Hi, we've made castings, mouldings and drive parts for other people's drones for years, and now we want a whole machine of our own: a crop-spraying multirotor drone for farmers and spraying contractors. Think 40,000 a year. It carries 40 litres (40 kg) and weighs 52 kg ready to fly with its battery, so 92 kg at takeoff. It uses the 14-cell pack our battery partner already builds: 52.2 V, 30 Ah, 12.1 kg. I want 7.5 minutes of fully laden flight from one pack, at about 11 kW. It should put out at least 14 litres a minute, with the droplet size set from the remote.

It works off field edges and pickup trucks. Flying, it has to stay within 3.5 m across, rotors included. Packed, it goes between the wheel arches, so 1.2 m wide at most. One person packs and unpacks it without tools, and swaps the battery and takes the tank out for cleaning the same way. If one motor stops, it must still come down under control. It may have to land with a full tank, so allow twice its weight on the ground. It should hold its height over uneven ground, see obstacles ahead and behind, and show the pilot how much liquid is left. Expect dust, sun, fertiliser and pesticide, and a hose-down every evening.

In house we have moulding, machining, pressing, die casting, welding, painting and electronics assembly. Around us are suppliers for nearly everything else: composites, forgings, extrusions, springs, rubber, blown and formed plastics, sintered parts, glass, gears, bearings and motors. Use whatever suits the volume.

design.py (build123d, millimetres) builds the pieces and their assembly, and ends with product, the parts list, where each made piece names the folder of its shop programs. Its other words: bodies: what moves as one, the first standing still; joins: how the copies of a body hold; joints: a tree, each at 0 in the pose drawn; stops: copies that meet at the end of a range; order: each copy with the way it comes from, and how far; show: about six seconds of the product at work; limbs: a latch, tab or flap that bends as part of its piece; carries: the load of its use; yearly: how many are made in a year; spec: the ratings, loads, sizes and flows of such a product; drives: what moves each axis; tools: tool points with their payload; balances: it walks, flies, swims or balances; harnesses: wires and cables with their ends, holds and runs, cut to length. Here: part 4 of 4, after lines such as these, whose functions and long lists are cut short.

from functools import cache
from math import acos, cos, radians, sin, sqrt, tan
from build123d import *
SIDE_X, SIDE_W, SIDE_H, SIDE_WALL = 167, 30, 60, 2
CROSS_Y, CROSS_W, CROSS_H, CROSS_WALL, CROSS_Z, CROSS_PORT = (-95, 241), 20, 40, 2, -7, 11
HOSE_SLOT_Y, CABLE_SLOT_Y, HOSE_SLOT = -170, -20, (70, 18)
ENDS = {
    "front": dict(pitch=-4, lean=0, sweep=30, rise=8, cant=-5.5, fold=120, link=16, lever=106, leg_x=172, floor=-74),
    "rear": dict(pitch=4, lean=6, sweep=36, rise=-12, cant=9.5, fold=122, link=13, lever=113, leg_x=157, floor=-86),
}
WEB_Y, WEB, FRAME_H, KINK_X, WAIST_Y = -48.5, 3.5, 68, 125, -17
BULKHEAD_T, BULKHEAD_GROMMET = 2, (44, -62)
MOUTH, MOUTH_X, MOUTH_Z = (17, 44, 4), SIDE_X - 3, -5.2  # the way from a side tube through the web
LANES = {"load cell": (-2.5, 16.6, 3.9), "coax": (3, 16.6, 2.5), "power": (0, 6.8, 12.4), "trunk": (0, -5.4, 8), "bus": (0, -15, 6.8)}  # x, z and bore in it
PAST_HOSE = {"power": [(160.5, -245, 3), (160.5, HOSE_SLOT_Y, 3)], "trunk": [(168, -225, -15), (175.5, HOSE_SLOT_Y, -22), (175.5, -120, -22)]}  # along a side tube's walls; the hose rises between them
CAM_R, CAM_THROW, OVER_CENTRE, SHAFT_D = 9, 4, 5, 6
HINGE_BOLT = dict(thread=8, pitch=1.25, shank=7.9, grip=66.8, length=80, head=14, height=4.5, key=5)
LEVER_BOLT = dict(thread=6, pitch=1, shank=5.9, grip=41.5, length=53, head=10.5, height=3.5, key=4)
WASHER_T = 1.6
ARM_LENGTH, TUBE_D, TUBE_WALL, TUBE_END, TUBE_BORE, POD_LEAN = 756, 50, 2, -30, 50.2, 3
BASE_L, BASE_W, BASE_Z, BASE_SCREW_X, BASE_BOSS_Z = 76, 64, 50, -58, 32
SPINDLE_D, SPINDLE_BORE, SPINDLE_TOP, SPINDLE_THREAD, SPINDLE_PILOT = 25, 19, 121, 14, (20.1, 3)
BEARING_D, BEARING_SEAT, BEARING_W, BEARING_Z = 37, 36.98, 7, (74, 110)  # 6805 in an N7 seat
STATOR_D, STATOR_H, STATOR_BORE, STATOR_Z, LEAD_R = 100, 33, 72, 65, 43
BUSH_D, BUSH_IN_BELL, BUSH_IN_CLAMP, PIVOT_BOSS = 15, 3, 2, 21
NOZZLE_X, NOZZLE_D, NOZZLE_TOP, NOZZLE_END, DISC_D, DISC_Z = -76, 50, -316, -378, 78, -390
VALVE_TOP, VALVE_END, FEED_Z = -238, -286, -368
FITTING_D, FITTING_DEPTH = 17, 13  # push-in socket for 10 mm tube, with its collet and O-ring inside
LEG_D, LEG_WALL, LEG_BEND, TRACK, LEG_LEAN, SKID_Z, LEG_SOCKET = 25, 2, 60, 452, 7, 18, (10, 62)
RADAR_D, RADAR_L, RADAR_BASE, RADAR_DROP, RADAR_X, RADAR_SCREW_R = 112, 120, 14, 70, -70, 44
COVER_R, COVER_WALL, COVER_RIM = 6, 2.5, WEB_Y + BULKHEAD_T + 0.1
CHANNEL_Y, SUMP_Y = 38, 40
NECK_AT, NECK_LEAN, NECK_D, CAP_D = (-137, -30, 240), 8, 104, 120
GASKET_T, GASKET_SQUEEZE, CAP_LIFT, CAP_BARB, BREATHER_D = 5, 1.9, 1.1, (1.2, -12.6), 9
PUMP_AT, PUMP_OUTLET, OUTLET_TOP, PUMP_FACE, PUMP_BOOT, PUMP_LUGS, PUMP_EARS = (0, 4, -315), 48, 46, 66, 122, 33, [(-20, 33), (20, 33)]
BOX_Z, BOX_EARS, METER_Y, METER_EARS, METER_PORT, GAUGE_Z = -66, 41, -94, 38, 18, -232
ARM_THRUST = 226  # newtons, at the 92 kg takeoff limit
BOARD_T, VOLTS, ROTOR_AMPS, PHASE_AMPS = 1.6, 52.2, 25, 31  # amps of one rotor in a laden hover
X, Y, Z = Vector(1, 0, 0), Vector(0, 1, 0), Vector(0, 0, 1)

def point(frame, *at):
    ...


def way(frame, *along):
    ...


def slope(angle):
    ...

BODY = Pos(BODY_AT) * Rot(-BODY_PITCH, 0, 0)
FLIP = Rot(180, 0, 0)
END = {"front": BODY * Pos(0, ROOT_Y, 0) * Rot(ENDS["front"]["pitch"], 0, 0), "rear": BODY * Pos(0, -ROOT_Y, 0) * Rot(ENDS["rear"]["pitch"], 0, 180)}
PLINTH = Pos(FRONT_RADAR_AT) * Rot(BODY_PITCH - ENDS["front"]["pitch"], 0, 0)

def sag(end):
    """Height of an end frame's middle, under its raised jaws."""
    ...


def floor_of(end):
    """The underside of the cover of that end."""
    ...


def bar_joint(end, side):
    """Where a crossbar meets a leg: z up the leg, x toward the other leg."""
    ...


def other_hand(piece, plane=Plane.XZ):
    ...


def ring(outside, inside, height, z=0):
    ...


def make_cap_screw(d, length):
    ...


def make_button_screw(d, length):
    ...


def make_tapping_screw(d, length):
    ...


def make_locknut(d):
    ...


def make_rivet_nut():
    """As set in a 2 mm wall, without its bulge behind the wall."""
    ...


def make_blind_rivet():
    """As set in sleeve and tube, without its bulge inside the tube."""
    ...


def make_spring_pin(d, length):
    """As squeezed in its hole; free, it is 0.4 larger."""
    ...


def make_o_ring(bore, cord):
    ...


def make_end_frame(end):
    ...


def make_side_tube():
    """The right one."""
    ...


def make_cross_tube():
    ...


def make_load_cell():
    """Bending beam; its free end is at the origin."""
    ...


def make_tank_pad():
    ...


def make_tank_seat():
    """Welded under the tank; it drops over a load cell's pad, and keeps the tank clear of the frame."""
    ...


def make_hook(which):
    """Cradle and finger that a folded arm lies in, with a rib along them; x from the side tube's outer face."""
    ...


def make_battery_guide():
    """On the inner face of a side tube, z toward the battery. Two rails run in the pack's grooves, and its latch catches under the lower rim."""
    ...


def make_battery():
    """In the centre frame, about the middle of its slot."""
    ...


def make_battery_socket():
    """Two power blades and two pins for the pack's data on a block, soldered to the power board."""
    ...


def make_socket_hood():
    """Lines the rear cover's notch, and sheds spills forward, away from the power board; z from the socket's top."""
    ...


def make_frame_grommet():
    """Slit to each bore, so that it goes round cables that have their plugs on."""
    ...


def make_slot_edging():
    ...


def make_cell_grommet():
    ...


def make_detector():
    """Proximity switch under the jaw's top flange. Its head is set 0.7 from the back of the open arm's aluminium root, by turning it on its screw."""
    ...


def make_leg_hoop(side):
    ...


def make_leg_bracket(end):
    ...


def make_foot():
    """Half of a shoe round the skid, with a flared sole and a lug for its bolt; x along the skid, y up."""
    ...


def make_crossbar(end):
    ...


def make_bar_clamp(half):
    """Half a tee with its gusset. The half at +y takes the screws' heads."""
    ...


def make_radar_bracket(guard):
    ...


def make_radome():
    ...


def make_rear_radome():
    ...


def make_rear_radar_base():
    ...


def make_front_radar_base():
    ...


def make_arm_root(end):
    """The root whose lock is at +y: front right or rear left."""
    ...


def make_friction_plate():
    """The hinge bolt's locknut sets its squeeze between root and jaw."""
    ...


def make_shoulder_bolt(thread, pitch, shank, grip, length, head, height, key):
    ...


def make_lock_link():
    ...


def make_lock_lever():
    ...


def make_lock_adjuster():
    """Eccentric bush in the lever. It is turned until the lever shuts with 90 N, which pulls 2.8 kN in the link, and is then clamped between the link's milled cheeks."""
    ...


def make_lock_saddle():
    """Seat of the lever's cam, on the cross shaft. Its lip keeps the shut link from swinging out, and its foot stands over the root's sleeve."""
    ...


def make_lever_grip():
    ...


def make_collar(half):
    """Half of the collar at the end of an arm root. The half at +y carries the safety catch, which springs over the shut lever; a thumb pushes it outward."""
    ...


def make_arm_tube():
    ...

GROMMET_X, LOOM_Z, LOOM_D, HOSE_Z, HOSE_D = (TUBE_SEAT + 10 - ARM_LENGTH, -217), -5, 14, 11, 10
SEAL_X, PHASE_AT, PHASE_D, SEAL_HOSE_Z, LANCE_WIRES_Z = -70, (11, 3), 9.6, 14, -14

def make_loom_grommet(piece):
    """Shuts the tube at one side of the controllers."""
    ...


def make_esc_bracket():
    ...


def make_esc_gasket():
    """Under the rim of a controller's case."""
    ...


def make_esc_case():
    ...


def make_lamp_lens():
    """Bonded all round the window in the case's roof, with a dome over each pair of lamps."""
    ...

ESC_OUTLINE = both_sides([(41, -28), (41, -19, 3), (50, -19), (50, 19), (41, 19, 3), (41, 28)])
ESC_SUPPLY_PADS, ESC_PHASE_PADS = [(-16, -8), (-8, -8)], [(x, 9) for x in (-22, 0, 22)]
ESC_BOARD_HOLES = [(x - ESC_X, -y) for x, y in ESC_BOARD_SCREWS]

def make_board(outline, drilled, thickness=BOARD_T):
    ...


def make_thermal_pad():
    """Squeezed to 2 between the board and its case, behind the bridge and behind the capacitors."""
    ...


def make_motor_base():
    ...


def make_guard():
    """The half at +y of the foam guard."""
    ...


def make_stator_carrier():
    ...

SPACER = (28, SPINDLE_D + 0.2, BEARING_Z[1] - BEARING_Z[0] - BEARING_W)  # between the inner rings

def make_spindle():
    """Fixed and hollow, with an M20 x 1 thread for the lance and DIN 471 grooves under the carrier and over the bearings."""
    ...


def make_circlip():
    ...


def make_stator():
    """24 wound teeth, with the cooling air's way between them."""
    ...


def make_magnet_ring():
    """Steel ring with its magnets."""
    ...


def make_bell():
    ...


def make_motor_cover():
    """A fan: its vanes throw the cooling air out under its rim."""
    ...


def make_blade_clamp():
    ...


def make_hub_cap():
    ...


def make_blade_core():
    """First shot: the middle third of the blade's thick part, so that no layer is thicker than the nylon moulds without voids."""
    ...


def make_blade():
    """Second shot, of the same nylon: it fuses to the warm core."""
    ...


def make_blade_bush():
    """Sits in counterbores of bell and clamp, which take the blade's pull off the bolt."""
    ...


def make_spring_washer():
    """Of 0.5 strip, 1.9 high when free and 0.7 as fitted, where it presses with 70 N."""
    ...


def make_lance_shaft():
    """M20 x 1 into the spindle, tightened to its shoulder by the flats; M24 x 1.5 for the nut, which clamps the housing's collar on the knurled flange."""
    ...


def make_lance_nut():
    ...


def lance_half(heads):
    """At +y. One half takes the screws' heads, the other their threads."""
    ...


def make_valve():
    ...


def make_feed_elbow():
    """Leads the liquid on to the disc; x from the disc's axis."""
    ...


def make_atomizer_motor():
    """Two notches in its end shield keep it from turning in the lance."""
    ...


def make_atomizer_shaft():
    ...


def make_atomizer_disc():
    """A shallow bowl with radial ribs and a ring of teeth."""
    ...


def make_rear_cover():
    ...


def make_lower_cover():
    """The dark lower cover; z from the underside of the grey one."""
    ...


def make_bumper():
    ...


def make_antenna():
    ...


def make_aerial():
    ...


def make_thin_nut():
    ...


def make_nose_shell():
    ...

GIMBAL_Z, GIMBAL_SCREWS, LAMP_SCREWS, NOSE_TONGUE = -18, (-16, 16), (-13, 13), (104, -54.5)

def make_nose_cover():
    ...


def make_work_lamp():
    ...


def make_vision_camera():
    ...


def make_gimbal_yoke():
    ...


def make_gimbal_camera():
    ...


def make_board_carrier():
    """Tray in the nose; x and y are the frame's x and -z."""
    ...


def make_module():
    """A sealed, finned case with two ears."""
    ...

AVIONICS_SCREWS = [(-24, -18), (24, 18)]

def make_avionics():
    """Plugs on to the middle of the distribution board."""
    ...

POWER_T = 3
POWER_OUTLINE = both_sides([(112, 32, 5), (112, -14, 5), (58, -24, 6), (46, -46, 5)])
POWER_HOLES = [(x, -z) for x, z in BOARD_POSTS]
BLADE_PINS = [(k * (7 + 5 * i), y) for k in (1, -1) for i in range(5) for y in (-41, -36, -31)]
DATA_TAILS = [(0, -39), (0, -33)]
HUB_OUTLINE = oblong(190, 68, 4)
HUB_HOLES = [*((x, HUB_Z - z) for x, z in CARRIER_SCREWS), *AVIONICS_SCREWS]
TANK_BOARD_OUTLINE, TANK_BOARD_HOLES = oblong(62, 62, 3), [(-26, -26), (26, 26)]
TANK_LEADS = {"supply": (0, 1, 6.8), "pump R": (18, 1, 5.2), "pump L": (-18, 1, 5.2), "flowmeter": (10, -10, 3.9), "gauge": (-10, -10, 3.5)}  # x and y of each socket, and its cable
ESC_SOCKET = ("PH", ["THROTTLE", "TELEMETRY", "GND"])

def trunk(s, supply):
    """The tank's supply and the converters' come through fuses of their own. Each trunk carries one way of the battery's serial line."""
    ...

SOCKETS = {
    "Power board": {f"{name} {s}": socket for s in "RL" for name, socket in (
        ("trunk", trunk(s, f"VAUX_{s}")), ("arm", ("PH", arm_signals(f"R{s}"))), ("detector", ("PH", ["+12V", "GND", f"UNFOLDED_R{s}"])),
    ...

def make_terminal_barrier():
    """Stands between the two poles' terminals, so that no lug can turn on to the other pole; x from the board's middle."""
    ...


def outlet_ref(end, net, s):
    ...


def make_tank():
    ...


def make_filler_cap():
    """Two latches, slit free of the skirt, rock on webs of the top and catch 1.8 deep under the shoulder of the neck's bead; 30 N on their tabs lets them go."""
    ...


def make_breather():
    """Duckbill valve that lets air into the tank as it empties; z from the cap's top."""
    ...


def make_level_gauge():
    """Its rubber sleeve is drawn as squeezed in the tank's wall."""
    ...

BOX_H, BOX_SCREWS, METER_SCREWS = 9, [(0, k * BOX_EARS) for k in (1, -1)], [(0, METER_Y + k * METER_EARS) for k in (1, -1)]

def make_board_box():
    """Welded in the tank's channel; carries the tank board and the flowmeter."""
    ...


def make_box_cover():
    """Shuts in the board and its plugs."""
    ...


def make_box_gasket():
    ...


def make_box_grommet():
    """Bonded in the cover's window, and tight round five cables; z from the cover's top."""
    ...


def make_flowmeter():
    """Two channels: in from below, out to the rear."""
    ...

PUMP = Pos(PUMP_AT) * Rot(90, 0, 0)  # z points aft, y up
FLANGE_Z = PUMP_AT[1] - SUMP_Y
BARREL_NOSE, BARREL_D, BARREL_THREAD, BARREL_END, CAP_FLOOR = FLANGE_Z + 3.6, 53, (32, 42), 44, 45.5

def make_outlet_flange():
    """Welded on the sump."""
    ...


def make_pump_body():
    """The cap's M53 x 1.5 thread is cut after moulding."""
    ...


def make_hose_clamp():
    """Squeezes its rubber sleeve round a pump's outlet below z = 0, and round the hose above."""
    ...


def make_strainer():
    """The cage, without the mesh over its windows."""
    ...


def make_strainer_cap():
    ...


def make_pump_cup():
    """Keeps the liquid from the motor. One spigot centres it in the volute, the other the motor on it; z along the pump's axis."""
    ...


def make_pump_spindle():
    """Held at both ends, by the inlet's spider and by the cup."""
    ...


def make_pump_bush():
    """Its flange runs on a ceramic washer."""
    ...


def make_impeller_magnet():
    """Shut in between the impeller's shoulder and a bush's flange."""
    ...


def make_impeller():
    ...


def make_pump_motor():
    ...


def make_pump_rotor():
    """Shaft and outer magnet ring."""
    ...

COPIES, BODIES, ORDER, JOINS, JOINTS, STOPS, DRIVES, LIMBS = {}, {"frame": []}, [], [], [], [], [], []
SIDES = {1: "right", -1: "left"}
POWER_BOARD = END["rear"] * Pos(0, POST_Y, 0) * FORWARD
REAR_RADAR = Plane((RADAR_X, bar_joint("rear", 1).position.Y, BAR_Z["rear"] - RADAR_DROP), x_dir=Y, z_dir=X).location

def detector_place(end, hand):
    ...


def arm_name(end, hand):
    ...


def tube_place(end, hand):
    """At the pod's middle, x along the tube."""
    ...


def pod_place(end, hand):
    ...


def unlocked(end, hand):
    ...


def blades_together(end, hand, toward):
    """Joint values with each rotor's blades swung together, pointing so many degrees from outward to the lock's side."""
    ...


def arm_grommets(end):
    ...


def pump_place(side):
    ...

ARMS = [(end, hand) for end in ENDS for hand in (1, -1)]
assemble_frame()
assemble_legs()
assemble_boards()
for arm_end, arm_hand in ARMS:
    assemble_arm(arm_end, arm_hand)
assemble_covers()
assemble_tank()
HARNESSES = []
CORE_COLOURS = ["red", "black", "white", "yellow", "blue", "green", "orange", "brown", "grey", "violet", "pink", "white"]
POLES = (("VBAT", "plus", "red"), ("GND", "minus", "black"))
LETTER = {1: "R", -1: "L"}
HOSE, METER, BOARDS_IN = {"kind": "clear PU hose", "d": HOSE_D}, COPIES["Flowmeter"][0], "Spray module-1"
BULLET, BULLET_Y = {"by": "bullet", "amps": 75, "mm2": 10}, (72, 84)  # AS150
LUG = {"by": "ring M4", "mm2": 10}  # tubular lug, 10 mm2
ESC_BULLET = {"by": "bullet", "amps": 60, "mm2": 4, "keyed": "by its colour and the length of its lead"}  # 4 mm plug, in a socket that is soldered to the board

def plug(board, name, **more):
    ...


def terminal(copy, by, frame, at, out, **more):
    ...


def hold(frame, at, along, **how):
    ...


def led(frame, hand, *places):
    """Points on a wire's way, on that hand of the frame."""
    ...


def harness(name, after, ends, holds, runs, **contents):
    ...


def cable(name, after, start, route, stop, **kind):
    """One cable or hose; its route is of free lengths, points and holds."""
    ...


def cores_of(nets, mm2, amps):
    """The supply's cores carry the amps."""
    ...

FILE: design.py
def unit_cable(board, name, after, unit, route, mm2=0.14, amps=0.3, nets=None, **jacket):
    """From a unit, or another board, to its socket."""
    socket = plug(board, name, fitted_in_place=name.startswith("load cell") or board == "Tank board")
    cable(f"{board.split()[0].lower()} {name} cable", after, unit, route, socket, **cores_of(nets or SOCKETS[board][name][1], mm2, amps), **jacket)


def into_box(name):
    return hold(COPIES["Box grommet"][0], (*TANK_LEADS[name][:2], -1), -Z, by="Box grommet-1", after="Box grommet-1")


def through_side_tube(side, lane, y=-250):
    """Forward through a side tube to the grommet in the front frame's web."""
    x, z, _ = LANES[lane]
    k = list(SIDES).index(side)
    grommet = hold(COPIES["Frame grommet"][k], (x, -z, -WEB / 2), Z, by=f"Frame grommet-{k + 1}")
    return [*led(BODY, 1, *((side * MOUTH_X + x, along, z - 2) for along in range(y, 220, 70))), grommet]


def into_nose(side, lane):
    z = LANES[lane][1] + MOUTH_Z
    return led(END["front"], side, (152, -20, z), (130, -4, z), (121, 18, z))


def taped(copy, frame, at, along):
    return hold(frame, at, along, by="tape", on=copy)


def in_arm(end, hand, z, *reach):
    return [point(tube_place(end, hand), x - ARM_LENGTH, 0, z) for x in reach]


def lugs(end, side):
    """The plus lug is turned a little, so that its wires pass between the barrier and the board's screw."""
    return {pole: LUG | {"board": "Power board-1", "ref": outlet_ref(end, net, LETTER[side]), "out": way(POWER_BOARD, -side, slope(splay), 0)} for (net, pole, _), splay in zip(POLES, (2 * side, 0))}


def wire_arm(k, end, hand):
    name, side, frame = arm_name(end, hand), hand if end == "front" else -hand, END[end]
    tube, pod, s, fitted = tube_place(end, hand), pod_place(end, hand), LETTER[side], {"after": f"@{name} arm"}
    board = "Distribution board" if end == "front" else "Power board"
    ends = {"signal": plug(board, f"arm {s}", **fitted)}
    number, (loom, _, seal) = 1 if hand > 0 else 2, arm_grommets(end)
    grommets = {z: [hold(tube, (x + 2, 0, z), X, by=f"{loom}-{2 * number - 1 + j}") for j, x in enumerate(GROMMET_X)] for z in (LOOM_Z, HOSE_Z)}
    holds = dict(zip(("grommet", "fork"), grommets[LOOM_Z]))
    if end == "front":
        ends |= {pole: BULLET | fitted | {"mates": f"extension {s}.{pole} bullet", "at": point(frame, hand * 62, y, 0), "out": way(frame, -Z)} for (_, pole, _), y in zip(POLES, BULLET_Y)}
        holds["root"] = hold(frame, (hand * 106, 62, -22), -Y)
        loop, tails, cover = led(frame, hand, (122, 10, -8), (150, -20, -4)), (60, 70), "conduit 13"
    else:
        ends |= {pole: lug | fitted for pole, lug in lugs(end, side).items()}
        holds["root"] = hold(frame, (hand * 116, 30, -7), Y)
        loop, tails, cover = led(frame, hand, (128, 58, -5), (141, 32, -4), (149, -12, -4)), (53 - 3 * side, 92), "braid"
    runs = [{"via": ["root", 284, *loop, *led(frame, hand, (180, -16, 0)), *in_arm(end, hand, LOOM_Z, 20), "grommet"], "cover": cover}, {"via": ["grommet", 454, "fork"], "cover": "braid"},
            *([pole, tails[0], "root"] for _, pole, _ in POLES), ["signal", tails[1], "root"]]
    wires, nets = [], SOCKETS[board][f"arm {s}"][1]
    for level, (word, flip) in enumerate((("upper", Location()), ("lower", FLIP))):
        esc, motor = f"Controller board-{2 * k - 1 + level}", f"Motor stator-{2 * k - 1 + level}"
        for ref, (net, pole, colour) in zip(("J1", "J2"), POLES):
            ends[f"{word} {pole}"] = ESC_BULLET | {"board": esc, "ref": ref}
            wires.append([net, f"{pole}.1", f"{word} {pole}.1", f"AWG12 silicone {colour}", ROTOR_AMPS])
        ends[f"{word} signal"] = {"board": esc, "ref": "J6", "keyed": "by its side of the tube"}
        runs += [["fork", length, f"{word} {what}"] for what, length in (("plus", 107), ("minus", 114), ("signal", 120))]
        wires += [[f"{nets[3 * level + pin]}>{net}", f"signal.{3 * level + pin + 1}", f"{word} signal.{pin + 1}", f"AWG26 PTFE {CORE_COLOURS[3 - pin]}", 0.02] for pin, net in enumerate(ESC_SOCKET[1])]
        phases = {phase: ESC_BULLET | {"board": esc, "ref": f"J{pin + 3}"} for pin, phase in enumerate("ABC")}
        harness(f"{name} {word} phase leads", motor, {"motor": terminal(motor, "lead", pod * flip, (0, LEAD_R, BASE_Z), -Z, row=way(pod, X), pitch=5), **phases},
                {"fork": hold(tube * flip, (SEAL_X + 2, *PHASE_AT), -X, by=f"{seal}-{number}")},
                [["motor", 114, *led(pod * flip, 1, (-2, 40, 26), (-18, 18, 8)), "fork"], *(["fork", length, phase] for phase, length in zip(phases, (105, 80, 58)))],
                wires=[[f"PHASE_{phase}", f"motor.{pin + 1}", f"{phase}.1", "AWG12 silicone black", PHASE_AMPS] for pin, phase in enumerate(phases)])
    if end == "rear":
        valve, nets = f"Solenoid valve-{k - 2}", SOCKETS[board][f"lance {s}"][1]
        ends |= {"lance": plug(board, f"lance {s}", **fitted), "disc": terminal(f"Atomizer motor-{k - 2}", "JST XH 3", pod, (NOZZLE_X + 10, 0, -318.6), Z, row=way(pod, Y), fitted_in_place=True),
                 "valve": terminal(valve, "JST XH 2", pod, (-26, 0, -254), Z, row=way(pod, Y), fitted_in_place=True)}
        holds["neck"] = hold(pod, (-8, 0, -212), -Z)
        holds["seal"] = hold(tube, (SEAL_X + 2, 0, LANCE_WIRES_Z), X, by=f"{seal}-{number}")
        runs += [["lance", 85, "root"], {"via": ["fork", 150, *led(tube, 1, (-160, 0, -18), (-100, 0, -18)), "seal", 256, *led(pod, 1, (-14, 0, -24), (-6, 0, -60), (-6, 0, -190)), "neck"], "cover": "twisted"}, ["neck", 50, "valve"],
                 ["neck", 135, *led(pod, 1, (-16, 4, -230), (-42, 4, -250), (-48, 0, -290)), "disc"]]
        wires += [[net, f"lance.{pin + 1}", to, f"AWG22 PTFE {CORE_COLOURS[pin]}", amps]
                  for pin, (net, to, amps) in enumerate(zip(nets, ("disc.1", "disc.2", "disc.3", "valve.1", "valve.2"), (2.3, 2.3, 0.02, 0.4, 0.4)))]
        route = [592, *led(BODY, side, (45, -80, -146), (110, -92, -146), (152, -82, -114), (MOUTH_X, -98, -70), (SIDE_X, HOSE_SLOT_Y, -18), (172, -195, 3), (SIDE_X, -220, 13), (SIDE_X, -255, 15)),
                 *in_arm(end, hand, HOSE_Z, -10), grommets[HOSE_Z][0], 452, grommets[HOSE_Z][1], 148,
                 hold(tube, (SEAL_X + 2, 0, SEAL_HOSE_Z), X, by=f"{seal}-{number}"), 301, *led(pod, 1, (-14, 0, -4), (2, 0, -60))]
        cable(f"arm hose {s}", valve, terminal("Flowmeter-1", "fitting", METER, (side * METER_PORT, 16, 52 - FITTING_DEPTH), Z, after="@tank"), route,
              terminal(valve, "fitting", pod, (2, 0, VALVE_TOP + 10 - FITTING_DEPTH), Z), **HOSE)
        cable(f"nozzle hose {s}", f"Lance lid-{k - 2}", terminal(valve, "fitting", pod, (2, 0, VALVE_END - 22 + FITTING_DEPTH), -Z), [112],
              terminal(f"Feed elbow-{k - 2}", "fitting", pod, (NOZZLE_X + 32 - FITTING_DEPTH, 0, FEED_Z), X), **HOSE)
    harness(f"{name} arm loom", f"Motor base-{k}", ends, holds, runs, wires=wires)


def wire_side(side):
    s, k, front, rear, hub = LETTER[side], 1 if side > 0 else 2, END["front"], END["rear"], "Distribution board"
    bullets = {f"{pole} bullet": BULLET | {"mates": f"front {SIDES[side]} arm loom.{pole}", "at": point(front, side * 62, y, 0), "out": way(front, Z)} for (_, pole, _), y in zip(POLES, BULLET_Y)}
    *inside, grommet = led(BODY, side, *PAST_HOSE["power"]) + through_side_tube(side, "power", -110)
    holds = {"aft": hold(rear, (-side * 126, -2, 2), Vector(side, 0.5, 0)), "web": grommet, "fore": hold(front, (side * 112, 50, 40), Y)}
    runs = [{"via": ["aft", 584, *led(rear, -side, (158, -22, 4)), *inside, "web"], "dressed": True}, ["web", 140, *into_nose(side, "power"), "fore"],
            ["plus", 55 - 4 * side, "aft"], ["minus", 58 - 7 * side, "aft"], *(["fore", 75, name] for name in bullets)]
    harness(f"extension {s}", BOARDS_IN, lugs("front", side) | bullets, holds, runs,
            wires=[[net, f"{pole}.1", f"{pole} bullet.1", f"AWG8 silicone {colour}", 2 * ROTOR_AMPS] for net, pole, colour in POLES])
    route = [722, *led(rear, -side, (70, 44, -30), (116, 12, -26), (152, -20, -16)), *led(BODY, side, *PAST_HOSE["trunk"]), *through_side_tube(side, "trunk", -40),
             211, *into_nose(side, "trunk"), *led(front, side, (120, 54, -14), (98, 80, -6))]
    unit_cable(hub, f"trunk {s}", BOARDS_IN, plug("Power board", f"trunk {s}"), route, 0.34, 3.6, trunk(s, f"VAUX_{s}>VAUX")[1])
    for end, board, hand, back, length in (("front", hub, side, 30, 145), ("rear", "Power board", -side, 18, 160)):
        sensor = f"Arm detector-{ARMS.index((end, hand)) + 1}"
        tape = taped(f"{end.title()} frame-1", END[end], (hand * 140, WEB_Y + WEB + 2, sag(end) + 20), X)
        route = [76, *led(END[end], hand, (184, -30, 9), (166, -34, 20 + sag(end) / 2)), tape, length, *led(END[end], hand, (119, -22, 10), (112, back, -2))]
        unit_cable(board, f"detector {s}", BOARDS_IN, terminal(sensor, "lead", detector_place(end, hand), (0, 4, -10), -Z), route, amps=0.02)
    entry = hold(COPIES["Cell cable grommet"][k - 1], (0, 0, -SIDE_WALL / 2), -Z, by=f"Cell cable grommet-{k}")
    route = [37, entry, 372, *through_side_tube(side, "load cell", CROSS_Y[0] + 40), 175, *into_nose(side, "load cell"), *led(front, side, (106, 38, -6))]
    unit_cable(hub, f"load cell {s}", BOARDS_IN, terminal(f"Load cell-{3 - k}", "lead", COPIES["Load cell"][2 - k], (12, 0, 9), X), route, amps=0.02)
    radio = COPIES["Radio module"][0]
    antenna = terminal(f"RTK antenna-{3 - k}", "lead", COPIES["RTK antenna"][2 - k], (0, 0, -12), -Z)
    route = [684, *led(rear, -side, (138, 14, 44), (118, 4, 30), (121, -6, 10), (150, -26, 12)), *through_side_tube(side, "coax"),
             245 + 55 * side, *into_nose(side, "coax"), *led(front, side, (100, 46, 58))]
    cable(f"RTK coax {s}", BOARDS_IN, antenna, route, terminal("Radio module-1", "SMA", radio, (side * 24, 4, 16), Z), kind="coax RG316", d=2.5)
    cable(f"aerial coax {s}", "@nose shell", terminal(f"Radio aerial-{k}", "lead", COPIES["Radio aerial"][k - 1], (0, 0, -12), -Z),
          [260 + 15 * side, *led(front, side, (122, 16, -44), (96, 56, -50), (30, 60, 10))], terminal("Radio module-1", "SMA", radio, (side * 9, 4, 16), Z), kind="coax RG316", d=2.5)
    unit_cable(hub, f"vision {s}", "@nose shell", terminal(f"Vision camera-{k}", "lead", COPIES["Vision camera"][k - 1], (0, 0, -22), -Z), [140, *led(front, side, (68, 44, 90), (82, 34, 70), (88, 34, 34))])
    unit_cable(hub, f"lamp {s}", "@nose shell", terminal(f"Work lamp-{k}", "lead", COPIES["Work lamp"][k - 1], (0, 0, -12), -Z),
               [150, *led(front, side, (50, 122, -40)), taped("Nose shell-1", front * floor_of("front"), (side * 72, 62, COVER_WALL + 2), Y), 64], amps=0.4)
    pump = terminal(f"Pump motor-{k}", "lead", pump_place(side), (0, 42, PUMP_BOOT), Y)
    route = [222, *led(BODY, side, (112, -22, -256), (60, -44, -215)), taped("Flowmeter-1", METER, (side * 29.7, 12, 33), Y), 125, *led(BODY, side, (28, -36, -100)), into_box(f"pump {s}"), 28]
    unit_cable("Tank board", f"pump {s}", "@pumps", pump, route, 0.34, 2.9)
    cable(f"pump hose {s}", "@pumps", terminal("Pump body-1", "fitting", BODY * PUMP, (side * PUMP_OUTLET, OUTLET_TOP, 0), Y), [93],
          terminal("Flowmeter-1", "fitting", METER, (side * METER_PORT, FITTING_DEPTH - 39, CHANNEL_Y - PUMP_AT[1] - BOX_H), -Y), **HOSE)


def wire_middle():
    front, hub = END["front"], "Distribution board"
    for name, k in (("radio", -1), ("spray", 1)):
        module = f"{name.title()} module"
        unit_cable(hub, name, BOARDS_IN, terminal(f"{module}-1", "lead", COPIES[module][0], (-k * 28, 2, 16), Z), [80, *led(front, k, (36, 36, 29))], amps=0.5)
    unit_cable(hub, "radar R", "@nose shell", terminal("Front radar base-1", "lead", front * PLINTH, (0, 22, 0), -Z), [245, *led(front, 1, (0, 46, 84), (10, 48, 10), (56, 44, -40))], 0.34, 1.5)
    unit_cable(hub, "camera", "@nose shell", terminal("Camera gimbal motor-1", "lead", COPIES["Camera gimbal motor"][0], (0, 0, 0), -Z),
               [160, *led(front, 1, (-40, 122, -30)), taped("Nose shell-1", front * floor_of("front"), (0, 62, COVER_WALL + 2.4), Y), 64])
    unit_cable(hub, "load cell F", BOARDS_IN, terminal("Load cell-3", "lead", COPIES["Load cell"][2], (12, 0, 9), X),
               [61, *led(front, 1, (34, WEB_Y - 3, 16)), taped("Front frame-1", front, (36, WEB_Y - 2.2, -22), Z), 80, *led(front, 1, (38, -66, -42), (42, -68, -58)),
                hold(COPIES["Cell cable grommet"][2], (0, 0, -BULKHEAD_T / 2), -Z, by="Cell cable grommet-3"), 100, *led(front, 1, (45, -20, -62), (48, 14, -62))], amps=0.02)
    ties = [hold(bar_joint("rear", -1), (0, (LEG_D + LANES["bus"][2]) / 2, up), Z, tie="Left leg hoop-1") for up in (60, 160, 260)]
    route = [140, ties[0], 102, ties[1], 102, ties[2], 610, *led(BODY, -1, (SIDE_X, -200, -48), (SIDE_X, -150, -24)), *through_side_tube(-1, "bus", -110),
             170, *into_nose(-1, "bus"), *led(front, -1, (106, 42, -30))]
    unit_cable(hub, "radar L", BOARDS_IN, terminal("Rear radar base-1", "lead", REAR_RADAR, (0, 22, -72), -Z), route, 0.34, 1.5, d=LANES["bus"][2])
    under_tube = CROSS_Y[0], CROSS_Z - CROSS_H / 2 - 3.6
    coupling = {"by": "push-pull 8", "at": point(BODY, 48, under_tube[0], under_tube[1] - 2.6)}  # sealed; parted to lift the tank out
    route = [41, hold(BODY, (122, *under_tube), X, tie="Cross tube-1"), 403,
             *led(BODY, 1, (146, -92, -36), (SIDE_X, -60, -38), (SIDE_X, CABLE_SLOT_Y, -29)), *through_side_tube(1, "bus", 30), 315, *into_nose(1, "bus"), *led(front, 1, (90, 52, -36), (-24, 52, -44))]
    unit_cable(hub, "tank", BOARDS_IN, coupling | {"mates": "tank supply cable.start", "out": X}, route, 0.34, 2.9)
    unit_cable("Tank board", "supply", "@pumps", coupling | {"mates": "distribution tank cable.start", "out": -X, "after": "@tank"}, [110, *led(BODY, 1, (-6, -64, -46)), into_box("supply"), 22], 0.34, 2.9)
    unit_cable("Tank board", "flowmeter", "@pumps", terminal("Flowmeter-1", "lead", METER, (0, 32, 24), Y), [120, *led(BODY, 1, (4, -28, -102)), into_box("flowmeter"), 30], amps=0.1)
    unit_cable("Tank board", "gauge", "@pumps", terminal("Level gauge-1", "lead", COPIES["Level gauge"][0], (0, 0, 6), Z),
               [215, *led(BODY, 1, (0, -8, -205), (-4, -30, -110)), into_box("gauge"), 30], amps=0.02)


for arm_number, arm_at in enumerate(ARMS, 1):
    wire_arm(arm_number, *arm_at)
for frame_side in SIDES:
    wire_side(frame_side)
wire_middle()


def copies(piece, shape):
    return [place * shape for place in COPIES[piece]]


if __name__ == "__main__":
    assembly = Compound(children=[
        *copies("Front frame", make_end_frame("front")),  # Front frame
        *copies("Rear frame", make_end_frame("rear")),  # Rear frame
        *copies("Right side tube", make_side_tube()),  # Right side tube
        *copies("Left side tube", other_hand(make_side_tube(), Plane.YZ)),  # Left side tube
        *copies("Cross tube", make_cross_tube()),  # Cross tube
        *copies("Battery guide", make_battery_guide()),  # Battery guide
        *copies("Upper arm hook", make_hook("upper")),  # Upper arm hook
        *copies("Lower arm hook", make_hook("lower")),  # Lower arm hook
        *copies("Tank pad", make_tank_pad()),  # Tank pad
        *copies("Tank seat", make_tank_seat()),  # Tank seat
        *copies("Right leg hoop", make_leg_hoop(1)),  # Right leg hoop
        *copies("Left leg hoop", make_leg_hoop(-1)),  # Left leg hoop
        *copies("Front leg bracket", make_leg_bracket("front")),  # Front leg bracket
        *copies("Front crossbar", make_crossbar("front")),  # Front crossbar
        *copies("Rear leg bracket", make_leg_bracket("rear")),  # Rear leg bracket
        *copies("Rear crossbar", make_crossbar("rear")),  # Rear crossbar
        *copies("Foot", make_foot()),  # Foot
        *copies("Crossbar clamp cap", make_bar_clamp(1)),  # Crossbar clamp cap
        *copies("Crossbar clamp back", make_bar_clamp(-1)),  # Crossbar clamp back
        *copies("Radar bracket", make_radar_bracket(False)),  # Radar bracket
        *copies("Radar guard", make_radar_bracket(True)),  # Radar guard
        *copies("Front right arm root", make_arm_root("front")),  # Front right arm root
        *copies("Front left arm root", other_hand(make_arm_root("front"))),  # Front left arm root
        *copies("Rear left arm root", make_arm_root("rear")),  # Rear left arm root
        *copies("Rear right arm root", other_hand(make_arm_root("rear"))),  # Rear right arm root
        *copies("Friction plate", make_friction_plate()),  # Friction plate
        *copies("Hinge bolt", make_shoulder_bolt(**HINGE_BOLT)),  # Hinge bolt
        *copies("Lever bolt", make_shoulder_bolt(**LEVER_BOLT)),  # Lever bolt
        *copies("Lock link", make_lock_link()),  # Lock link
        *copies("Lock lever", make_lock_lever()),  # Lock lever
        *copies("Lock adjuster", make_lock_adjuster()),  # Lock adjuster
        *copies("Lock saddle", make_lock_saddle()),  # Lock saddle
        *copies("Lever grip", make_lever_grip()),  # Lever grip
        *copies("Lock catch", make_collar(1)),  # Lock catch
        *copies("Catch collar back", make_collar(-1)),  # Catch collar back
        *copies("Frame grommet", make_frame_grommet()),  # Frame grommet
        *copies("Loom grommet", make_loom_grommet("Loom grommet")),  # Loom grommet
        *copies("Front loom grommet", make_loom_grommet("Front loom grommet")),  # Front loom grommet
        *copies("Front tube seal", make_loom_grommet("Front tube seal")),  # Front tube seal
        *copies("Rear tube seal", make_loom_grommet("Rear tube seal")),  # Rear tube seal
        *copies("Controller bracket", make_esc_bracket()),  # Controller bracket
        *copies("Controller case", make_esc_case()),  # Controller case
        *copies("Controller gasket", make_esc_gasket()),  # Controller gasket
        *copies("Controller board", make_board(ESC_OUTLINE, {3.2: ESC_BOARD_HOLES, 3.75: ESC_SUPPLY_PADS + ESC_PHASE_PADS})),  # Controller board
        *copies("Arm lamp lens", make_lamp_lens()),  # Arm lamp lens
        *copies("Motor base", make_motor_base()),  # Motor base
        *copies("Left motor guard", make_guard()),  # Left motor guard
        *copies("Right motor guard", other_hand(make_guard())),  # Right motor guard
        *copies("Stator carrier", make_stator_carrier()),  # Stator carrier
        *copies("Motor spindle", make_spindle()),  # Motor spindle
        *copies("Bearing spacer", ring(*SPACER)),  # Bearing spacer
        *copies("Motor bell", make_bell()),  # Motor bell
        *copies("Motor cover", make_motor_cover()),  # Motor cover
        *copies("Blade clamp", make_blade_clamp()),  # Blade clamp
        *copies("Hub cap", make_hub_cap()),  # Hub cap
        *copies("Propeller blade CCW", make_blade()),  # Propeller blade CCW
        *copies("Propeller blade CW", other_hand(make_blade())),  # Propeller blade CW
        *copies("Blade core CCW", make_blade_core()),  # Blade core CCW
        *copies("Blade core CW", other_hand(make_blade_core())),  # Blade core CW
        *copies("Blade bush", make_blade_bush()),  # Blade bush
        *copies("Lance shaft", make_lance_shaft()),  # Lance shaft
        *copies("Lance nut", make_lance_nut()),  # Lance nut
        *copies("Lance shell", other_hand(lance_half(False))),  # Lance shell
        *copies("Lance lid", lance_half(True)),  # Lance lid
        *copies("Atomizer disc", make_atomizer_disc()),  # Atomizer disc
        *copies("Rear cover", make_rear_cover()),  # Rear cover
        *copies("Rear lower cover", make_lower_cover()),  # Rear lower cover
        *copies("Nose shell", make_nose_shell()),  # Nose shell
        *copies("Nose cover", make_nose_cover()),  # Nose cover
        *copies("Bumper", make_bumper()),  # Bumper
        *copies("Board carrier", make_board_carrier()),  # Board carrier
        *copies("Terminal barrier", make_terminal_barrier()),  # Terminal barrier
        *copies("Socket hood", make_socket_hood()),  # Socket hood
        *copies("Power board", make_board(POWER_OUTLINE, {4.3: POWER_HOLES, 2.6: BLADE_PINS, 1.2: DATA_TAILS}, POWER_T)),  # Power board
        *copies("Distribution board", make_board(HUB_OUTLINE, {3.2: HUB_HOLES})),  # Distribution board
        *copies("Tank board", make_board(TANK_BOARD_OUTLINE, {3.2: TANK_BOARD_HOLES})),  # Tank board
        *copies("Tank", make_tank()),  # Tank
        *copies("Filler cap", make_filler_cap()),  # Filler cap
        *copies("Outlet flange", make_outlet_flange()),  # Outlet flange
        *copies("Board box", make_board_box()),  # Board box
        *copies("Board box cover", make_box_cover()),  # Board box cover
        *copies("Box gasket", make_box_gasket()),  # Box gasket
        *copies("Box grommet", make_box_grommet()),  # Box grommet
        *copies("Pump body", make_pump_body()),  # Pump body
        *copies("Strainer cap", make_strainer_cap()),  # Strainer cap
        *copies("Pump cup", make_pump_cup()),  # Pump cup
        *copies("Pump spindle", make_pump_spindle()),  # Pump spindle
        *copies("Impeller", make_impeller()),  # Impeller
        *copies("Arm tube", make_arm_tube()),  # Arm tube
        *copies("Motor stator", make_stator()),  # Motor stator
        *copies("Motor magnet ring", make_magnet_ring()),  # Motor magnet ring
        *copies("Battery", make_battery()),  # Battery
        *copies("Battery socket", make_battery_socket()),  # Battery socket
        *copies("Load cell", make_load_cell()),  # Load cell
        *copies("Arm detector", make_detector()),  # Arm detector
        *copies("Front radar base", make_front_radar_base()),  # Front radar base
        *copies("Front radome", make_radome()),  # Front radome
        *copies("Rear radar base", make_rear_radar_base()),  # Rear radar base
        *copies("Rear radome", make_rear_radome()),  # Rear radome
        *copies("RTK antenna", make_antenna()),  # RTK antenna
        *copies("Radio aerial", make_aerial()),  # Radio aerial
        *copies("Work lamp", make_work_lamp()),  # Work lamp
        *copies("Vision camera", make_vision_camera()),  # Vision camera
        *copies("Camera gimbal motor", make_gimbal_yoke()),  # Camera gimbal motor
        *copies("Pilot camera", make_gimbal_camera()),  # Pilot camera
        *copies("Avionics module", make_avionics()),  # Avionics module
        *copies("Radio module", make_module()),  # Radio module
        *copies("Spray module", make_module()),  # Spray module
        *copies("Thermal pad", make_thermal_pad()),  # Thermal pad
        *copies("Flowmeter", make_flowmeter()),  # Flowmeter

        *copies("Level gauge", make_level_gauge()),  # Level gauge
        *copies("Pump motor", make_pump_motor()),  # Pump motor
        *copies("Pump motor rotor", make_pump_rotor()),  # Pump motor rotor
        *copies("Impeller magnet", make_impeller_magnet()),  # Impeller magnet
        *copies("Impeller bush", make_pump_bush()),  # Impeller bush
        *copies("Hose clamp", make_hose_clamp()),  # Hose clamp
        *copies("Strainer", make_strainer()),  # Strainer
        *copies("Atomizer motor", make_atomizer_motor()),  # Atomizer motor
        *copies("Atomizer motor shaft", make_atomizer_shaft()),  # Atomizer motor shaft
        *copies("Solenoid valve", make_valve()),  # Solenoid valve
        *copies("Feed elbow", make_feed_elbow()),  # Feed elbow
        *copies("Cap gasket", ring(NECK_D + 8, NECK_D - 10, GASKET_T)),  # Cap gasket
        *copies("Slot edging", make_slot_edging()),  # Slot edging
        *copies("Cell cable grommet", make_cell_grommet()),  # Cell cable grommet
        *copies("Breather", make_breather()),  # Breather
        *copies("Blade friction washer", ring(28, BUSH_D + 0.2, 1)),  # Blade friction washer
        *copies("Blade wave washer", make_spring_washer()),  # Blade wave washer
        *copies("Circlip", make_circlip()),  # Circlip
        *copies("Bearing inner ring", ring(28.8, SPINDLE_D, BEARING_W)),  # Bearing inner ring
        *copies("Bearing outer ring", ring(BEARING_D, 29, BEARING_W)),  # Bearing outer ring
        *copies("Pump seal", make_o_ring(47, 2)),  # Pump seal
        *copies("Strainer seal", make_o_ring(48, 2)),  # Strainer seal
        *copies("Outlet seal", make_o_ring(30, 2)),  # Outlet seal
        *copies("Motor pin", make_spring_pin(4, 8)),  # Motor pin
        *copies("Lock cross shaft", make_spring_pin(SHAFT_D, 30)),  # Lock cross shaft
        *copies("Thrust washer", ring(12, 4.3, 1)),  # Thrust washer
        *copies("Cap screw M4, thread lock", make_cap_screw(4, 14)),  # Cap screw M4, thread lock
        *copies("Controller screw", make_cap_screw(3, 25)),  # Controller screw
        *copies("Screw M3", make_button_screw(3, 6)),  # Screw M3
        *copies("Screw M4", make_button_screw(4, 10)),  # Screw M4
        *copies("Frame screw, thread lock", make_button_screw(5, 8)),  # Frame screw, thread lock
        *copies("Cross tube screw, thread lock", make_button_screw(5, 16)),  # Cross tube screw, thread lock
        *copies("Leg screw, thread lock", make_button_screw(5, 12)),  # Leg screw, thread lock
        *copies("Detector screw", make_button_screw(3, 10)),  # Detector screw
        *copies("Radar bolt", make_button_screw(4, 35)),  # Radar bolt
        *copies("Leg bolt", make_button_screw(5, 45)),  # Leg bolt
        *copies("Blade bolt, thread lock", make_button_screw(8, 40)),  # Blade bolt, thread lock
        *copies("Tapping screw 2.9", make_tapping_screw(2.9, 9.5)),  # Tapping screw 2.9
        *copies("Tapping screw 3.5", make_tapping_screw(3.5, 9.5)),  # Tapping screw 3.5
        *copies("Long tapping screw", make_tapping_screw(3.5, 16)),  # Long tapping screw
        *copies("Rivet nut", make_rivet_nut()),  # Rivet nut
        *copies("Arm rivet", make_blind_rivet()),  # Arm rivet
        *copies("Washer M6", ring(12, 6.4, WASHER_T)),  # Washer M6
        *copies("Washer M8", ring(16, 8.4, WASHER_T)),  # Washer M8
        *copies("Locknut M4", make_locknut(4)),  # Locknut M4
        *copies("Locknut M5", make_locknut(5)),  # Locknut M5
        *copies("Locknut M6", make_locknut(6)),  # Locknut M6
        *copies("Locknut M8", make_locknut(8)),  # Locknut M8
        *copies("Thin nut M12", make_thin_nut()),  # Thin nut M12
    ])


def made(folder, material, finish, **more):
    return {"folder": folder, "material": material, "finish": finish, **more}


def bought(name, finish, material, grams, **more):
    return {"bought": name, "finish": finish, "material": material, "grams": grams, **more}


def thread(d, start, stop, male=False, pitch=None):
    return {"male": male, "d": d, "pitch": pitch or {3: 0.5, 4: 0.7, 5: 0.8, 6: 1, 8: 1.25}[d], "from": start, "to": stop}


STUD = [thread(12, (0, 0, 0), (0, 0, -12), True, 1)]
BLACK, GREY, PAINT = "#232528 plastic", "#8f9296 plastic", "#25272a paint"
MOTOR = "frameless brushless outrunner motor 100 x 33, 48 rpm/V, 52 V 4000 W, sensorless"
ROTORS = [joint["joint"] for joint in DRIVES if joint["joint"].endswith("rotor")]
SPRAY = [joint["joint"] for joint in DRIVES if joint["joint"].endswith(("pump", "atomizer"))]
PARKED = {joint: angle for arm in ARMS for joint, angle in (unlocked(*arm) | blades_together(*arm, 0)).items()}

product = {
    "name": "Agricultural spraying multirotor drone",
    "yearly": 40000,
    "pieces": {
        "Front frame": made("front_frame", "aluminium A380", PAINT),
        "Rear frame": made("rear_frame", "aluminium A380", PAINT),
        "Right side tube": made("right_side_tube", "aluminium 6061-T6", PAINT),
        "Left side tube": made("left_side_tube", "aluminium 6061-T6", PAINT),
        "Cross tube": made("cross_tube", "aluminium 6063-T6", PAINT),
        "Battery guide": made("battery_guide", "PA6-GF30", BLACK),
        "Upper arm hook": made("upper_arm_hook", "PA6-GF30", BLACK),
        "Lower arm hook": made("lower_arm_hook", "PA6-GF30", BLACK),
        "Tank pad": made("tank_pad", "rubber EPDM", "black rubber"),
        "Tank seat": made("tank_seat", "HDPE", BLACK),
        "Right leg hoop": made("right_leg_hoop", "aluminium 6061-T4", PAINT),
        "Left leg hoop": made("left_leg_hoop", "aluminium 6061-T4", PAINT),
        "Front leg bracket": made("front_leg_bracket", "aluminium A380", PAINT),
        "Front crossbar": made("front_crossbar", "aluminium 6061-T6", PAINT),
        "Rear leg bracket": made("rear_leg_bracket", "aluminium A380", PAINT),
        "Rear crossbar": made("rear_crossbar", "aluminium 6061-T6", PAINT),
        "Foot": made("foot", "rubber EPDM", "black rubber"),
        "Crossbar clamp cap": made("crossbar_clamp_cap", "PA6-GF30", BLACK),
        "Crossbar clamp back": made("crossbar_clamp_back", "PA6-GF30", BLACK),
        "Radar bracket": made("radar_bracket", "PA6-GF30", BLACK),
        "Radar guard": made("radar_guard", "PA6-GF30", BLACK),
        "Front right arm root": made("front_right_arm_root", "aluminium A380", PAINT),
        "Front left arm root": made("front_left_arm_root", "aluminium A380", PAINT),
        "Rear left arm root": made("rear_left_arm_root", "aluminium A380", PAINT),
        "Rear right arm root": made("rear_right_arm_root", "aluminium A380", PAINT),
        "Friction plate": made("friction_plate", "acetal (POM)", "dark grey plastic"),
        "Hinge bolt": made("hinge_bolt", "stainless steel 304", "stainless steel"),
        "Lever bolt": made("lever_bolt", "stainless steel 304", "stainless steel"),
        "Lock link": made("lock_link", "aluminium A380", PAINT),
        "Lock lever": made("lock_lever", "aluminium 6061-T6", "black anodised aluminium"),
        "Lock adjuster": made("lock_adjuster", "stainless steel 304", "stainless steel"),
        "Lock saddle": made("lock_saddle", "sintered stainless steel", "stainless steel"),
        "Lever grip": made("lever_grip", "rubber EPDM", "black rubber"),
        "Lock catch": made("lock_catch", "acetal (POM)", BLACK),
        "Catch collar back": made("catch_collar_back", "acetal (POM)", BLACK),
        "Frame grommet": made("frame_grommet", "rubber EPDM", "black rubber"),
        "Loom grommet": made("loom_grommet", "rubber EPDM", "black rubber"),
        "Front loom grommet": made("front_loom_grommet", "rubber EPDM", "black rubber"),
        "Front tube seal": made("front_tube_seal", "rubber EPDM", "black rubber"),
        "Rear tube seal": made("rear_tube_seal", "rubber EPDM", "black rubber"),
        "Controller bracket": made("controller_bracket", "aluminium 6063-T6", PAINT),
        "Controller case": made("controller_case", "aluminium A380", PAINT),
        "Controller gasket": made("controller_gasket", "rubber EPDM", "black rubber"),
        "Controller board": made("controller_board", "FR4", "green plastic"),
        "Arm lamp lens": made("arm_lamp_lens", "PC", "clear"),
        "Motor base": made("motor_base", "aluminium A380", PAINT),
        "Left motor guard": made("left_motor_guard", "foam", "#2c2e32 plastic"),
        "Right motor guard": made("right_motor_guard", "foam", "#2c2e32 plastic"),
        "Stator carrier": made("stator_carrier", "aluminium A380", PAINT),
        "Motor spindle": made("motor_spindle", "stainless steel 303", "stainless steel", threads=[thread(20, (0, 0, SPINDLE_TOP), (0, 0, SPINDLE_TOP - SPINDLE_THREAD), pitch=1)]),
        "Bearing spacer": made("bearing_spacer", "aluminium 6061-T6", "aluminium"),
        "Motor bell": made("motor_bell", "aluminium A380", PAINT),
        "Motor cover": made("motor_cover", "PA6-GF30", BLACK),
        "Blade clamp": made("blade_clamp", "aluminium 6061-T6", PAINT),
        "Hub cap": made("hub_cap", "rubber EPDM", "black rubber"),
        "Propeller blade CCW": made("propeller_blade_ccw", "PA6-GF30", "white plastic"),
        "Propeller blade CW": made("propeller_blade_cw", "PA6-GF30", "white plastic"),
        "Blade core CCW": made("blade_core_ccw", "PA6-GF30", "white plastic"),
        "Blade core CW": made("blade_core_cw", "PA6-GF30", "white plastic"),
        "Blade bush": made("blade_bush", "stainless steel 303", "stainless steel"),
        "Lance shaft": made("lance_shaft", "stainless steel 303", "stainless steel", threads=[thread(20, (0, 0, 110), (0, 0, SPINDLE_TOP), True, 1), thread(24, (0, 0, 150), (0, 0, 165), True, 1.5)]),
        "Lance nut": made("lance_nut", "aluminium 6061-T6", "black anodised aluminium", threads=[thread(24, (0, 0, 152), (0, 0, 164), pitch=1.5)]),
        "Lance shell": made("lance_shell", "PA6-GF30", BLACK),
        "Lance lid": made("lance_lid", "PA6-GF30", BLACK),
        "Atomizer disc": made("atomizer_disc", "PA6-GF30", BLACK),
        "Rear cover": made("rear_cover", "ASA", GREY),
        "Rear lower cover": made("rear_lower_cover", "ASA", "#3a3d3e plastic"),
        "Nose shell": made("nose_shell", "ASA", GREY),
        "Nose cover": made("nose_cover", "ASA", GREY),
        "Bumper": made("bumper", "rubber EPDM", "#606266 plastic"),
        "Board carrier": made("board_carrier", "PA6-GF30 V0", BLACK),
        "Terminal barrier": made("terminal_barrier", "PA6-GF30 V0", BLACK),
        "Socket hood": made("socket_hood", "rubber EPDM", "black rubber"),
        "Power board": made("power_board", "FR4", "black plastic"),
        "Distribution board": made("distribution_board", "FR4", "black plastic"),
        "Tank board": made("tank_board", "FR4", "green plastic"),
        "Tank": made("tank", "HDPE", "#e2e0d0 plastic"),
        "Filler cap": made("filler_cap", "PP", BLACK),
        "Outlet flange": made("outlet_flange", "HDPE", BLACK),
        "Board box": made("board_box", "HDPE", BLACK),
        "Board box cover": made("board_box_cover", "PA6-GF30", BLACK),
        "Box gasket": made("box_gasket", "rubber EPDM", "black rubber"),
        "Box grommet": made("box_grommet", "rubber EPDM", "black rubber"),
        "Pump body": made("pump_body", "PP-GF30", BLACK, threads=[thread(BARREL_D, *((0, 0, z) for z in BARREL_THREAD), True, 1.5)]),
        "Strainer cap": made("strainer_cap", "PP-GF30", BLACK, threads=[thread(BARREL_D, *((0, 0, z) for z in BARREL_THREAD), pitch=1.5)]),
        "Pump cup": made("pump_cup", "PP-GF30", BLACK),
        "Impeller": made("impeller", "PP-GF30", "white plastic"),
        "Arm tube": bought("carbon fibre tube 50 x 46 with an insulating glass ply at its seats, cut, drilled and slotted by its maker", "#2e3034 plastic", "carbon fibre", 290),
        "Motor stator": bought(MOTOR, "copper", "steel", 800),
        "Motor magnet ring": bought(MOTOR, PAINT, "steel", 390),
        "Battery": bought("lithium battery pack 14S 52.2 V 30 Ah with switch, protection, thermistor and serial data port", "#303836 plastic", "PC", 12100),
        "Battery socket": bought("blade battery connector 60 V 350 A with two signal pins", BLACK, "PA6-GF30 V0", 110),
        "Load cell": bought("bending beam load cell 50 kg", "aluminium", "aluminium", 30),
        "Arm detector": bought("inductive proximity sensor 12 V, side sensing, range 2.5 mm on steel", BLACK, "PBT-GF30", 6, threads=[thread(3, (0, 0, 0), (0, 0, -7))]),
        "Front radar base": bought("front phased-array radar 12 V 18 W", "#45484c paint", "aluminium", 260),
        "Front radome": bought("front phased-array radar 12 V 18 W", GREY, "ASA", 380),
        "Rear radar base": bought("rear phased-array radar 12 V 18 W", PAINT, "aluminium", 260, threads=[thread(4, (x, 0, 0), (x, 0, 8)) for x in (-RADAR_SCREW_R, RADAR_SCREW_R)]),
        "Rear radome": bought("rear phased-array radar 12 V 18 W", "#7c8186 plastic", "ASA", 380, threads=[thread(4, (x, 0, RADAR_L), (x, 0, RADAR_L - 8)) for x in (-RADAR_SCREW_R, RADAR_SCREW_R)]),
        "RTK antenna": bought("GNSS helix antenna with M12 stud", GREY, "ASA", 30, threads=STUD),
        "Radio aerial": bought("2.4 and 5.8 GHz dipole antenna with M12 stud", BLACK, "ASA", 20, threads=STUD),
        "Work lamp": bought("LED spot lamp 12 V 5 W", "aluminium", "aluminium", 28, threads=[thread(3, (0, y, 0), (0, y, 6)) for y in LAMP_SCREWS]),
        "Vision camera": bought("binocular vision camera module 12 V", BLACK, "PC", 12),
        "Camera gimbal motor": bought("FPV camera on a one-axis gimbal servo with encoder, 12 V", BLACK, "PA6-GF30", 60, threads=[thread(3, (x, 0, 0), (x, 0, 7)) for x in GIMBAL_SCREWS]),
        "Pilot camera": bought("FPV camera on a one-axis gimbal servo with encoder, 12 V", GREY, "PC", 45),
        "Avionics module": bought("flight controller module with IMU and barometer, 12 V 8 W", PAINT, "aluminium", 90, threads=[thread(3, (*at, 0), (*at, 6)) for at in AVIONICS_SCREWS]),
        "Radio module": bought("radio link and RTK receiver module 12 V 6 W", "grey paint", "aluminium", 95),
        "Spray module": bought("spray and weighing controller module 12 V 2 W", "grey paint", "aluminium", 90),
        "Thermal pad": bought("silicone thermal gap pad 2.5 mm, 6 W/mK, self-adhesive", "grey rubber", "silicone", 8),
        "Flowmeter": bought("two-channel electromagnetic flowmeter 12 V with push-in ports for 10 mm tube", BLACK, "PP-GF30", 170),
        "Level gauge": bought("push-in liquid level sensor with sealing sleeve", BLACK, "PP", 10),
        "Pump motor": bought("sealed brushless pump motor with driver, Hall encoder and magnet coupling, 52 V 150 W", PAINT, "aluminium", 260),
        "Pump motor rotor": bought("sealed brushless pump motor with driver, Hall encoder and magnet coupling, 52 V 150 W", "steel", "steel", 130),
        "Impeller magnet": bought("encapsulated neodymium ring magnet 21 x 12 x 14, D bore", "dark grey plastic", "neodymium", 22),
        "Impeller bush": bought("flanged carbon-graphite bush 4 x 7 x 11", "dark grey plastic", "graphite", 0.7),
        "Pump spindle": bought("ground alumina shaft 4 x 50", "white plastic", "ceramic", 2.4),
        "Hose clamp": bought("screw clamp coupling with sealing sleeve, for 10 mm hose", BLACK, "PA6-GF30", 4),
        "Strainer": bought("strainer element, 100 mesh", "stainless steel", "PP", 12),
        "Atomizer motor": bought("sealed brushless atomizer motor with driver and Hall encoder, 52 V 120 W", PAINT, "aluminium", 120),
        "Atomizer motor shaft": bought("sealed brushless atomizer motor with driver and Hall encoder, 52 V 120 W", "stainless steel", "stainless steel 304", 25, threads=[thread(3, (0, 0, -394), (0, 0, -385))]),
        "Solenoid valve": bought("solenoid valve 12 V 5 W, 7 mm bore, with push-in ports for 10 mm tube", BLACK, "PP-GF30", 85),
        "Feed elbow": bought("push-in elbow for 10 mm tube", BLACK, "PP", 4),
        "Cap gasket": bought("closed-cell EPDM foam gasket 112 x 94 x 5, grade 2A1", "black rubber", "foam", 2),
        "Slot edging": bought("rubber edge grommet strip for 2 mm walls, cut to length", "black rubber", "rubber EPDM", 1.4),
        "Cell cable grommet": bought("rubber grommet, 8 mm hole, 4 mm bore", "black rubber", "rubber EPDM", 0.4),
        "Breather": bought("duckbill check valve, 6 mm bore", "black rubber", "rubber FKM", 1),
        "Blade friction washer": bought("PTFE thrust washer 15.2 x 28 x 1", "white plastic", "PTFE", 1),
        "Blade wave washer": bought("curved spring washer 15.5 x 26 x 0.5, 1.9 high when free", "stainless steel", "stainless spring steel 301", 1.3, flexible=True),
        "Circlip": bought("circlip DIN 471 25 x 1.2", "stainless steel", "stainless spring steel 301", 2, flexible=True),
        "Bearing inner ring": {"bought": "BEARING 6805"},
        "Bearing outer ring": {"bought": "BEARING 6805"},
        "Pump seal": {"bought": "ORING 47x2", "material": "rubber FKM"},
        "Strainer seal": {"bought": "ORING 48x2", "material": "rubber FKM"},
        "Outlet seal": {"bought": "ORING 30x2", "material": "rubber FKM"},
        "Motor pin": bought("slotted spring pin ISO 8752 4 x 8", "stainless steel", "stainless spring steel 301", 0.5),
        "Lock cross shaft": bought("slotted spring pin ISO 8752 6 x 30", "stainless steel", "stainless spring steel 301", 4),
        "Thrust washer": bought("alumina thrust washer 4.3 x 12 x 1", "white plastic", "ceramic", 0.4),
        # Every machine screw without a locknut has a thread-locking patch, which its standard's name leaves out
        "Cap screw M4, thread lock": {"bought": "ISO4762 M4x14", "material": "stainless steel 304"},
        "Controller screw": {"bought": "ISO4762 M3x25", "material": "stainless steel 304"},
        "Screw M3": {"bought": "ISO7380 M3x6", "material": "stainless steel 304"},
        "Screw M4": {"bought": "ISO7380 M4x10", "material": "stainless steel 304"},
        "Frame screw, thread lock": {"bought": "ISO7380 M5x8", "material": "stainless steel 304"},
        "Cross tube screw, thread lock": {"bought": "ISO7380 M5x16", "material": "stainless steel 304"},
        "Leg screw, thread lock": {"bought": "ISO7380 M5x12", "material": "stainless steel 304"},
        "Detector screw": {"bought": "ISO7380 M3x10", "material": "stainless steel 304"},
        "Radar bolt": {"bought": "ISO7380 M4x35", "material": "stainless steel 304"},
        "Leg bolt": {"bought": "ISO7380 M5x45", "material": "stainless steel 304"},
        "Blade bolt, thread lock": {"bought": "ISO7380 M8x40", "material": "stainless steel 304"},
        "Tapping screw 2.9": {"bought": "TAPPING 2.9x9.5", "material": "stainless steel 304"},
        "Tapping screw 3.5": {"bought": "TAPPING 3.5x9.5", "material": "stainless steel 304"},
        "Long tapping screw": {"bought": "TAPPING 3.5x16", "material": "stainless steel 304"},
        "Rivet nut": bought("knurled blind rivet nut M4, flat head", "stainless steel", "stainless steel 304", 1.3, threads=[thread(4, (0, 0, -2), (0, 0, -8))]),
        "Arm rivet": bought("sealed blind rivet ISO 16585 4.8 x 12", "stainless steel", "stainless steel 304", 2),
        "Washer M6": {"bought": "ISO7089 M6", "material": "stainless steel 304"},
        "Washer M8": {"bought": "ISO7089 M8", "material": "stainless steel 304"},
        "Locknut M4": {"bought": "ISO10511 M4", "material": "stainless steel 304"},
        "Locknut M5": {"bought": "ISO7040 M5", "material": "stainless steel 304"},
        "Locknut M6": {"bought": "ISO7040 M6", "material": "stainless steel 304"},
        "Locknut M8": {"bought": "ISO7040 M8", "material": "stainless steel 304"},
        "Thin nut M12": {"bought": "ISO4035 M12x1", "material": "stainless steel 304"},
    },
    "bodies": BODIES,
    "joins": JOINS,
    "joints": JOINTS,
    "limbs": LIMBS,
    "stops": STOPS,
    "drives": DRIVES,
    "order": ORDER,
    "harnesses": HARNESSES,
    "balances": True,
    "tools": [{"on": "Tank-1", "at": point(BODY, 0, 70, 0), "payload_kg": 40}],
    "carries": [{"on": ["Tank-1"], "newtons": 400}],
    "show": [
        {"move": {name: 720 for name in ROTORS} | {"camera tilt": -70}, "light": True, "seconds": 1},
        {"move": {name: 2160 for name in ROTORS + SPRAY}, "seconds": 2, "steady": True},
        {"move": {name: 2160 + PARKED[name] for name in ROTORS} | {name: angle for name, angle in PARKED.items() if "catch" in name} | {"camera tilt": 0}, "seconds": 0.6},
        {"move": {name: angle for name, angle in PARKED.items() if "blade" in name or "lever" in name}, "seconds": 0.8},
        {"move": {name: angle for name, angle in PARKED.items() if "link" in name}, "seconds": 0.2},
        *({"move": {f"{end} {word} fold": ENDS[end]["fold"] for word in SIDES.values()}, "seconds": 1.2} for end in ENDS),
    ],
    "spec": {"grams": 52000, "volts": VOLTS, "watts": 11000, "run_hours": 0.125,
             "loads": [{"on": f"Motor base-{k}", "newtons": ARM_THRUST, "way": way(pod, Z), "at": pod.position} for k, pod in enumerate(COPIES["Motor base"], 1)],
             "flows": [{"of": "water", "bar": 2, "in": point(BODY * PUMP, 0, 0, FLANGE_Z - 1), "out": point(BODY * PUMP, side * PUMP_OUTLET, OUTLET_TOP - 2, 0), "bore": 5} for side in SIDES]},
}
